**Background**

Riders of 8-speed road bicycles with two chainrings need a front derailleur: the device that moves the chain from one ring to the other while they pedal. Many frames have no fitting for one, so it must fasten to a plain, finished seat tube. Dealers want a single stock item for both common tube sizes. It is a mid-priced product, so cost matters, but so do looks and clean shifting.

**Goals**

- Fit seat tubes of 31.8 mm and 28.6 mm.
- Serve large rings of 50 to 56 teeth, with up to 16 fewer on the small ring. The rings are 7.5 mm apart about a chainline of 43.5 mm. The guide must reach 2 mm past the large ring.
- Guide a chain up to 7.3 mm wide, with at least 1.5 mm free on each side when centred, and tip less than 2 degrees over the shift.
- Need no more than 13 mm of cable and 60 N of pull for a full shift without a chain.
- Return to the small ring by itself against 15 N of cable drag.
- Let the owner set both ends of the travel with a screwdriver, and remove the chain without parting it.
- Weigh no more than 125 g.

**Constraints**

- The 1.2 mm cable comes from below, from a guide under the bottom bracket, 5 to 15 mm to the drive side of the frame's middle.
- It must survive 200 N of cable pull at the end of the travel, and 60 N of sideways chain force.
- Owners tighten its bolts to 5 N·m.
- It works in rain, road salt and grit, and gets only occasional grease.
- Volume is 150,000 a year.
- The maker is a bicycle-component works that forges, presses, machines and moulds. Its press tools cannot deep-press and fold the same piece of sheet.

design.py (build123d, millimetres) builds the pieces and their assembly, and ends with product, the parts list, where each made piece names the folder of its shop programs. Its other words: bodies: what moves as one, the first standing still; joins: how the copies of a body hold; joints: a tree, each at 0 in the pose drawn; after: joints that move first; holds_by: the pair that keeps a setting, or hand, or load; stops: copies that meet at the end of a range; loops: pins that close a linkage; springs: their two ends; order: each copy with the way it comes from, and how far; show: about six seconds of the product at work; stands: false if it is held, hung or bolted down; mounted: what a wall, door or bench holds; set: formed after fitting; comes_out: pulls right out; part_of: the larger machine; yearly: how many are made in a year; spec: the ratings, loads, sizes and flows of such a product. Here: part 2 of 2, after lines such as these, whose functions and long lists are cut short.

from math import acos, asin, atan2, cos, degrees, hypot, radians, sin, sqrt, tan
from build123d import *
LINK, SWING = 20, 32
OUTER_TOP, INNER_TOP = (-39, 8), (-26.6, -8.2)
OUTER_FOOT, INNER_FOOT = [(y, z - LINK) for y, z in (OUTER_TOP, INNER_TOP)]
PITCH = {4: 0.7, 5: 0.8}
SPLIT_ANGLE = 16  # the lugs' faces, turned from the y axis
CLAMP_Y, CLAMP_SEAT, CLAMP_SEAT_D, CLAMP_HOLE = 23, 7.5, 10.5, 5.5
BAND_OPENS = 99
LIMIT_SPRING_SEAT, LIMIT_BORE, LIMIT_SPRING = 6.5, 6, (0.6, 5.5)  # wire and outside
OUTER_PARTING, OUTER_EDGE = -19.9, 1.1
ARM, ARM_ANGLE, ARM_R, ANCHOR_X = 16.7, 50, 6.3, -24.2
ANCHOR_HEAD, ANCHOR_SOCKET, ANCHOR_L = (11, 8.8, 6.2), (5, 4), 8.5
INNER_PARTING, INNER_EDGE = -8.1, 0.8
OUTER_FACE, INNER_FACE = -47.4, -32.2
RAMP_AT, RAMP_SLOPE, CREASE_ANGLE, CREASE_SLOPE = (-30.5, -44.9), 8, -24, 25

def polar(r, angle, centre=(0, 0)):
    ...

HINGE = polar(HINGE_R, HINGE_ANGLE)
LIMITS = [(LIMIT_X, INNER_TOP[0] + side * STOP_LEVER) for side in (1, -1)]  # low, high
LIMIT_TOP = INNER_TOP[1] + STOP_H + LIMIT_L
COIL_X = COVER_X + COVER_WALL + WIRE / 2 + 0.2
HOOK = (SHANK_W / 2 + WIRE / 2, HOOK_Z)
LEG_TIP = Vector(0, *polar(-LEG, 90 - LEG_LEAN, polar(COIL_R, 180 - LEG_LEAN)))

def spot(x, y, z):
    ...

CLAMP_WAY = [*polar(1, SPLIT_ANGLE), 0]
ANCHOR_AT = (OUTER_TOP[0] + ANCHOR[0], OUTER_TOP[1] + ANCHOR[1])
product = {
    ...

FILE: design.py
    "joints": [
        # The stops as they are set; with both screws backed out the linkage swings from -7 to 38 degrees
        {"name": "shift", "type": "hinge", "on": "frame", "moves": "outer link", "at": spot(OUTER_PARTING, *OUTER_TOP), "axis": [-1, 0, 0], "range": [0, SWING]},
        {"name": "cage", "type": "hinge", "on": "outer link", "moves": "cage", "at": spot(OUTER_PARTING, *OUTER_FOOT), "axis": [1, 0, 0]},
        {"name": "inner link", "type": "hinge", "on": "frame", "moves": "inner link", "at": spot(INNER_PARTING, *INNER_TOP), "axis": [-1, 0, 0]},
        {"name": "band", "type": "hinge", "on": "frame", "moves": "band", "at": spot(*HINGE, 0), "axis": [0, 0, -1], "range": [0, BAND_OPENS],
         "after": {"clamp bolt": 7200}, "holds_by": ["Clamp washer-1", "Band-1"]},
        {"name": "clamp bolt", "type": "screw", "on": "frame", "moves": "clamp bolt", "at": spot(*polar(CLAMP_Y, 90 + SPLIT_ANGLE), 0), "axis": CLAMP_WAY,
         "pitch": PITCH[5], "range": [0, 7200], "comes_out": True},
        # The bolt pinches the bicycle's cable between plate and groove; drawn shut without it
        {"name": "anchor bolt", "type": "screw", "on": "outer link", "moves": "anchor bolt", "at": spot(ANCHOR_X, *ANCHOR_AT), "axis": [-1, 0, 0],
         "pitch": PITCH[5], "range": [0, 360 * ANCHOR_L / PITCH[5]], "comes_out": True, "holds_by": ["Anchor bolt-1", "Cable plate-1"]},
        # Two turns in or about one out set a stop; turned in, the low screw itself pushes the cage out, and backed out further both come out
        *[{"name": name, "type": "screw", "on": "frame", "moves": name, "at": spot(*at, LIMIT_TOP), "axis": [0, 0, 1], "pitch": PITCH[4],
           "range": [-720, 720], "after": {"shift": SWING / 2}, "holds_by": [f"Limit spring-{k}", f"Limit screw-{k}"]}
          for k, name, at in ((1, "low screw", LIMITS[0]), (2, "high screw", LIMITS[1]))],
    ],
    "loops": [{"between": ["inner link", "cage"], "at": spot(INNER_PARTING, *INNER_FOOT), "axis": [1, 0, 0]}],
    "stops": [{"joint": "shift", "at": 0, "between": ["Inner link-1", "Limit screw-1"]},
              {"joint": "shift", "at": SWING, "between": ["Inner link-1", "Limit screw-2"]}],
    "springs": [{"copy": "Return spring-1", "from": ["cage", spot(*(LEG_TIP + (COIL_X, *INNER_FOOT)))],
                 "to": ["inner link", spot(INNER_PARTING, INNER_FOOT[0] + HOOK[0], INNER_FOOT[1] + HOOK[1])]},
                *[{"copy": f"Limit spring-{k}", "from": ["frame", spot(*at, LIMIT_SPRING_SEAT)], "to": [name, spot(*at, LIMIT_TOP)]}
                  for k, name, at in ((1, "low screw", LIMITS[0]), (2, "high screw", LIMITS[1]))]],
    "order": [
        {"put": ["Body-1"]},
        {"put": ["Shim-1"], "from": CLAMP_WAY, "travel": 6},
        {"put": ["Inner link-1"], "from": [0, 0, -1], "travel": 20},
        {"put": ["Inner pin-1"], "from": [-1, 0, 0], "travel": 25},
        {"group": "lever", "steps": [  # the bolt's shoulder carries both washers to the body
            {"put": ["Pivot bolt-1"]},
            {"put": ["Thrust washer-2"], "from": [1, 0, 0], "travel": 22},
            {"put": ["Outer link-1"], "from": [1, 0, 0], "travel": 25},
            {"put": ["Thrust washer-1"], "from": [1, 0, 0], "travel": 12}]},
        {"put": ["@lever"], "from": [-1, 0, 0], "travel": 15},
        {"group": "cage", "steps": [
            {"put": ["Cage-1"]},
            {"put": ["Inner plate-1"], "path": [[0, 6, 0], [0, 0, -40]]},  # its notch takes the tower; then welded, reamed, hardened and plated as one
            {"put": ["Tail screw-1"], "from": [0, -1, 0], "travel": 7}]},
        {"put": ["@cage"], "from": [0, 0, -1], "travel": 25},
        {"put": ["Outer rivet-1"], "from": [1, 0, 0], "travel": 25},
        {"group": "spring", "steps": [  # the coil sits in the cup, on its sleeve
            {"put": ["Spring cover-1"]},
            {"put": ["Return spring-1"], "from": [1, 0, 0], "travel": 20}]},
        {"put": ["@spring"], "from": [0, 1, 0], "travel": 20},  # pressing it home winds it; a jig holds cage, link and cup in line for the rivet
        {"put": ["Spring rivet-1"], "from": [1, 0, 0], "travel": 32},
        {"put": ["Limit spring-1", "Limit spring-2"], "from": [0, 0, 1], "travel": 12},
        {"put": ["Limit screw-1", "Limit screw-2"], "from": [0, 0, 1], "travel": 20},
        {"put": ["Cable plate-1"], "from": [-1, 0, 0], "travel": 10},
        {"put": ["Anchor bolt-1"], "from": [-1, 0, 0], "travel": 12},
        {"group": "band", "steps": [{"put": ["Band-1"]}, {"put": ["Shim-2"], "path": [[-1.5 * v for v in CLAMP_WAY], [0, 0, 20]]}]},
        {"put": ["@band"], "from": [1, 0, 0], "travel": 25},
        {"put": ["Hinge pin-1"], "from": [0, 0, 1], "travel": 25},
        {"put": ["Clamp washer-1"], "from": CLAMP_WAY, "travel": 15},
        {"put": ["Clamp bolt-1"], "from": CLAMP_WAY, "travel": 25},
    ],
    "show": [{"move": {"shift": SWING}, "seconds": 1.8}, {"move": {"shift": 0}, "seconds": 1.2},
             {"move": {"shift": SWING}, "seconds": 1.8}, {"move": {"shift": 0}, "seconds": 1.2}],
    "stands": False, "mounted": ["Body-1"], "part_of": "bicycle",
    "spec": {"grams": 125,  # loads: the cable against the high stop, and the chain on the inner plate
             "loads": [{"joint": "shift", "newtons": 200},
                       {"on": "Inner plate-1", "newtons": 60, "way": [0, 1, 0], "at": spot(RAMP_AT[0], INNER_FACE, RAMP_AT[1])}]},
}
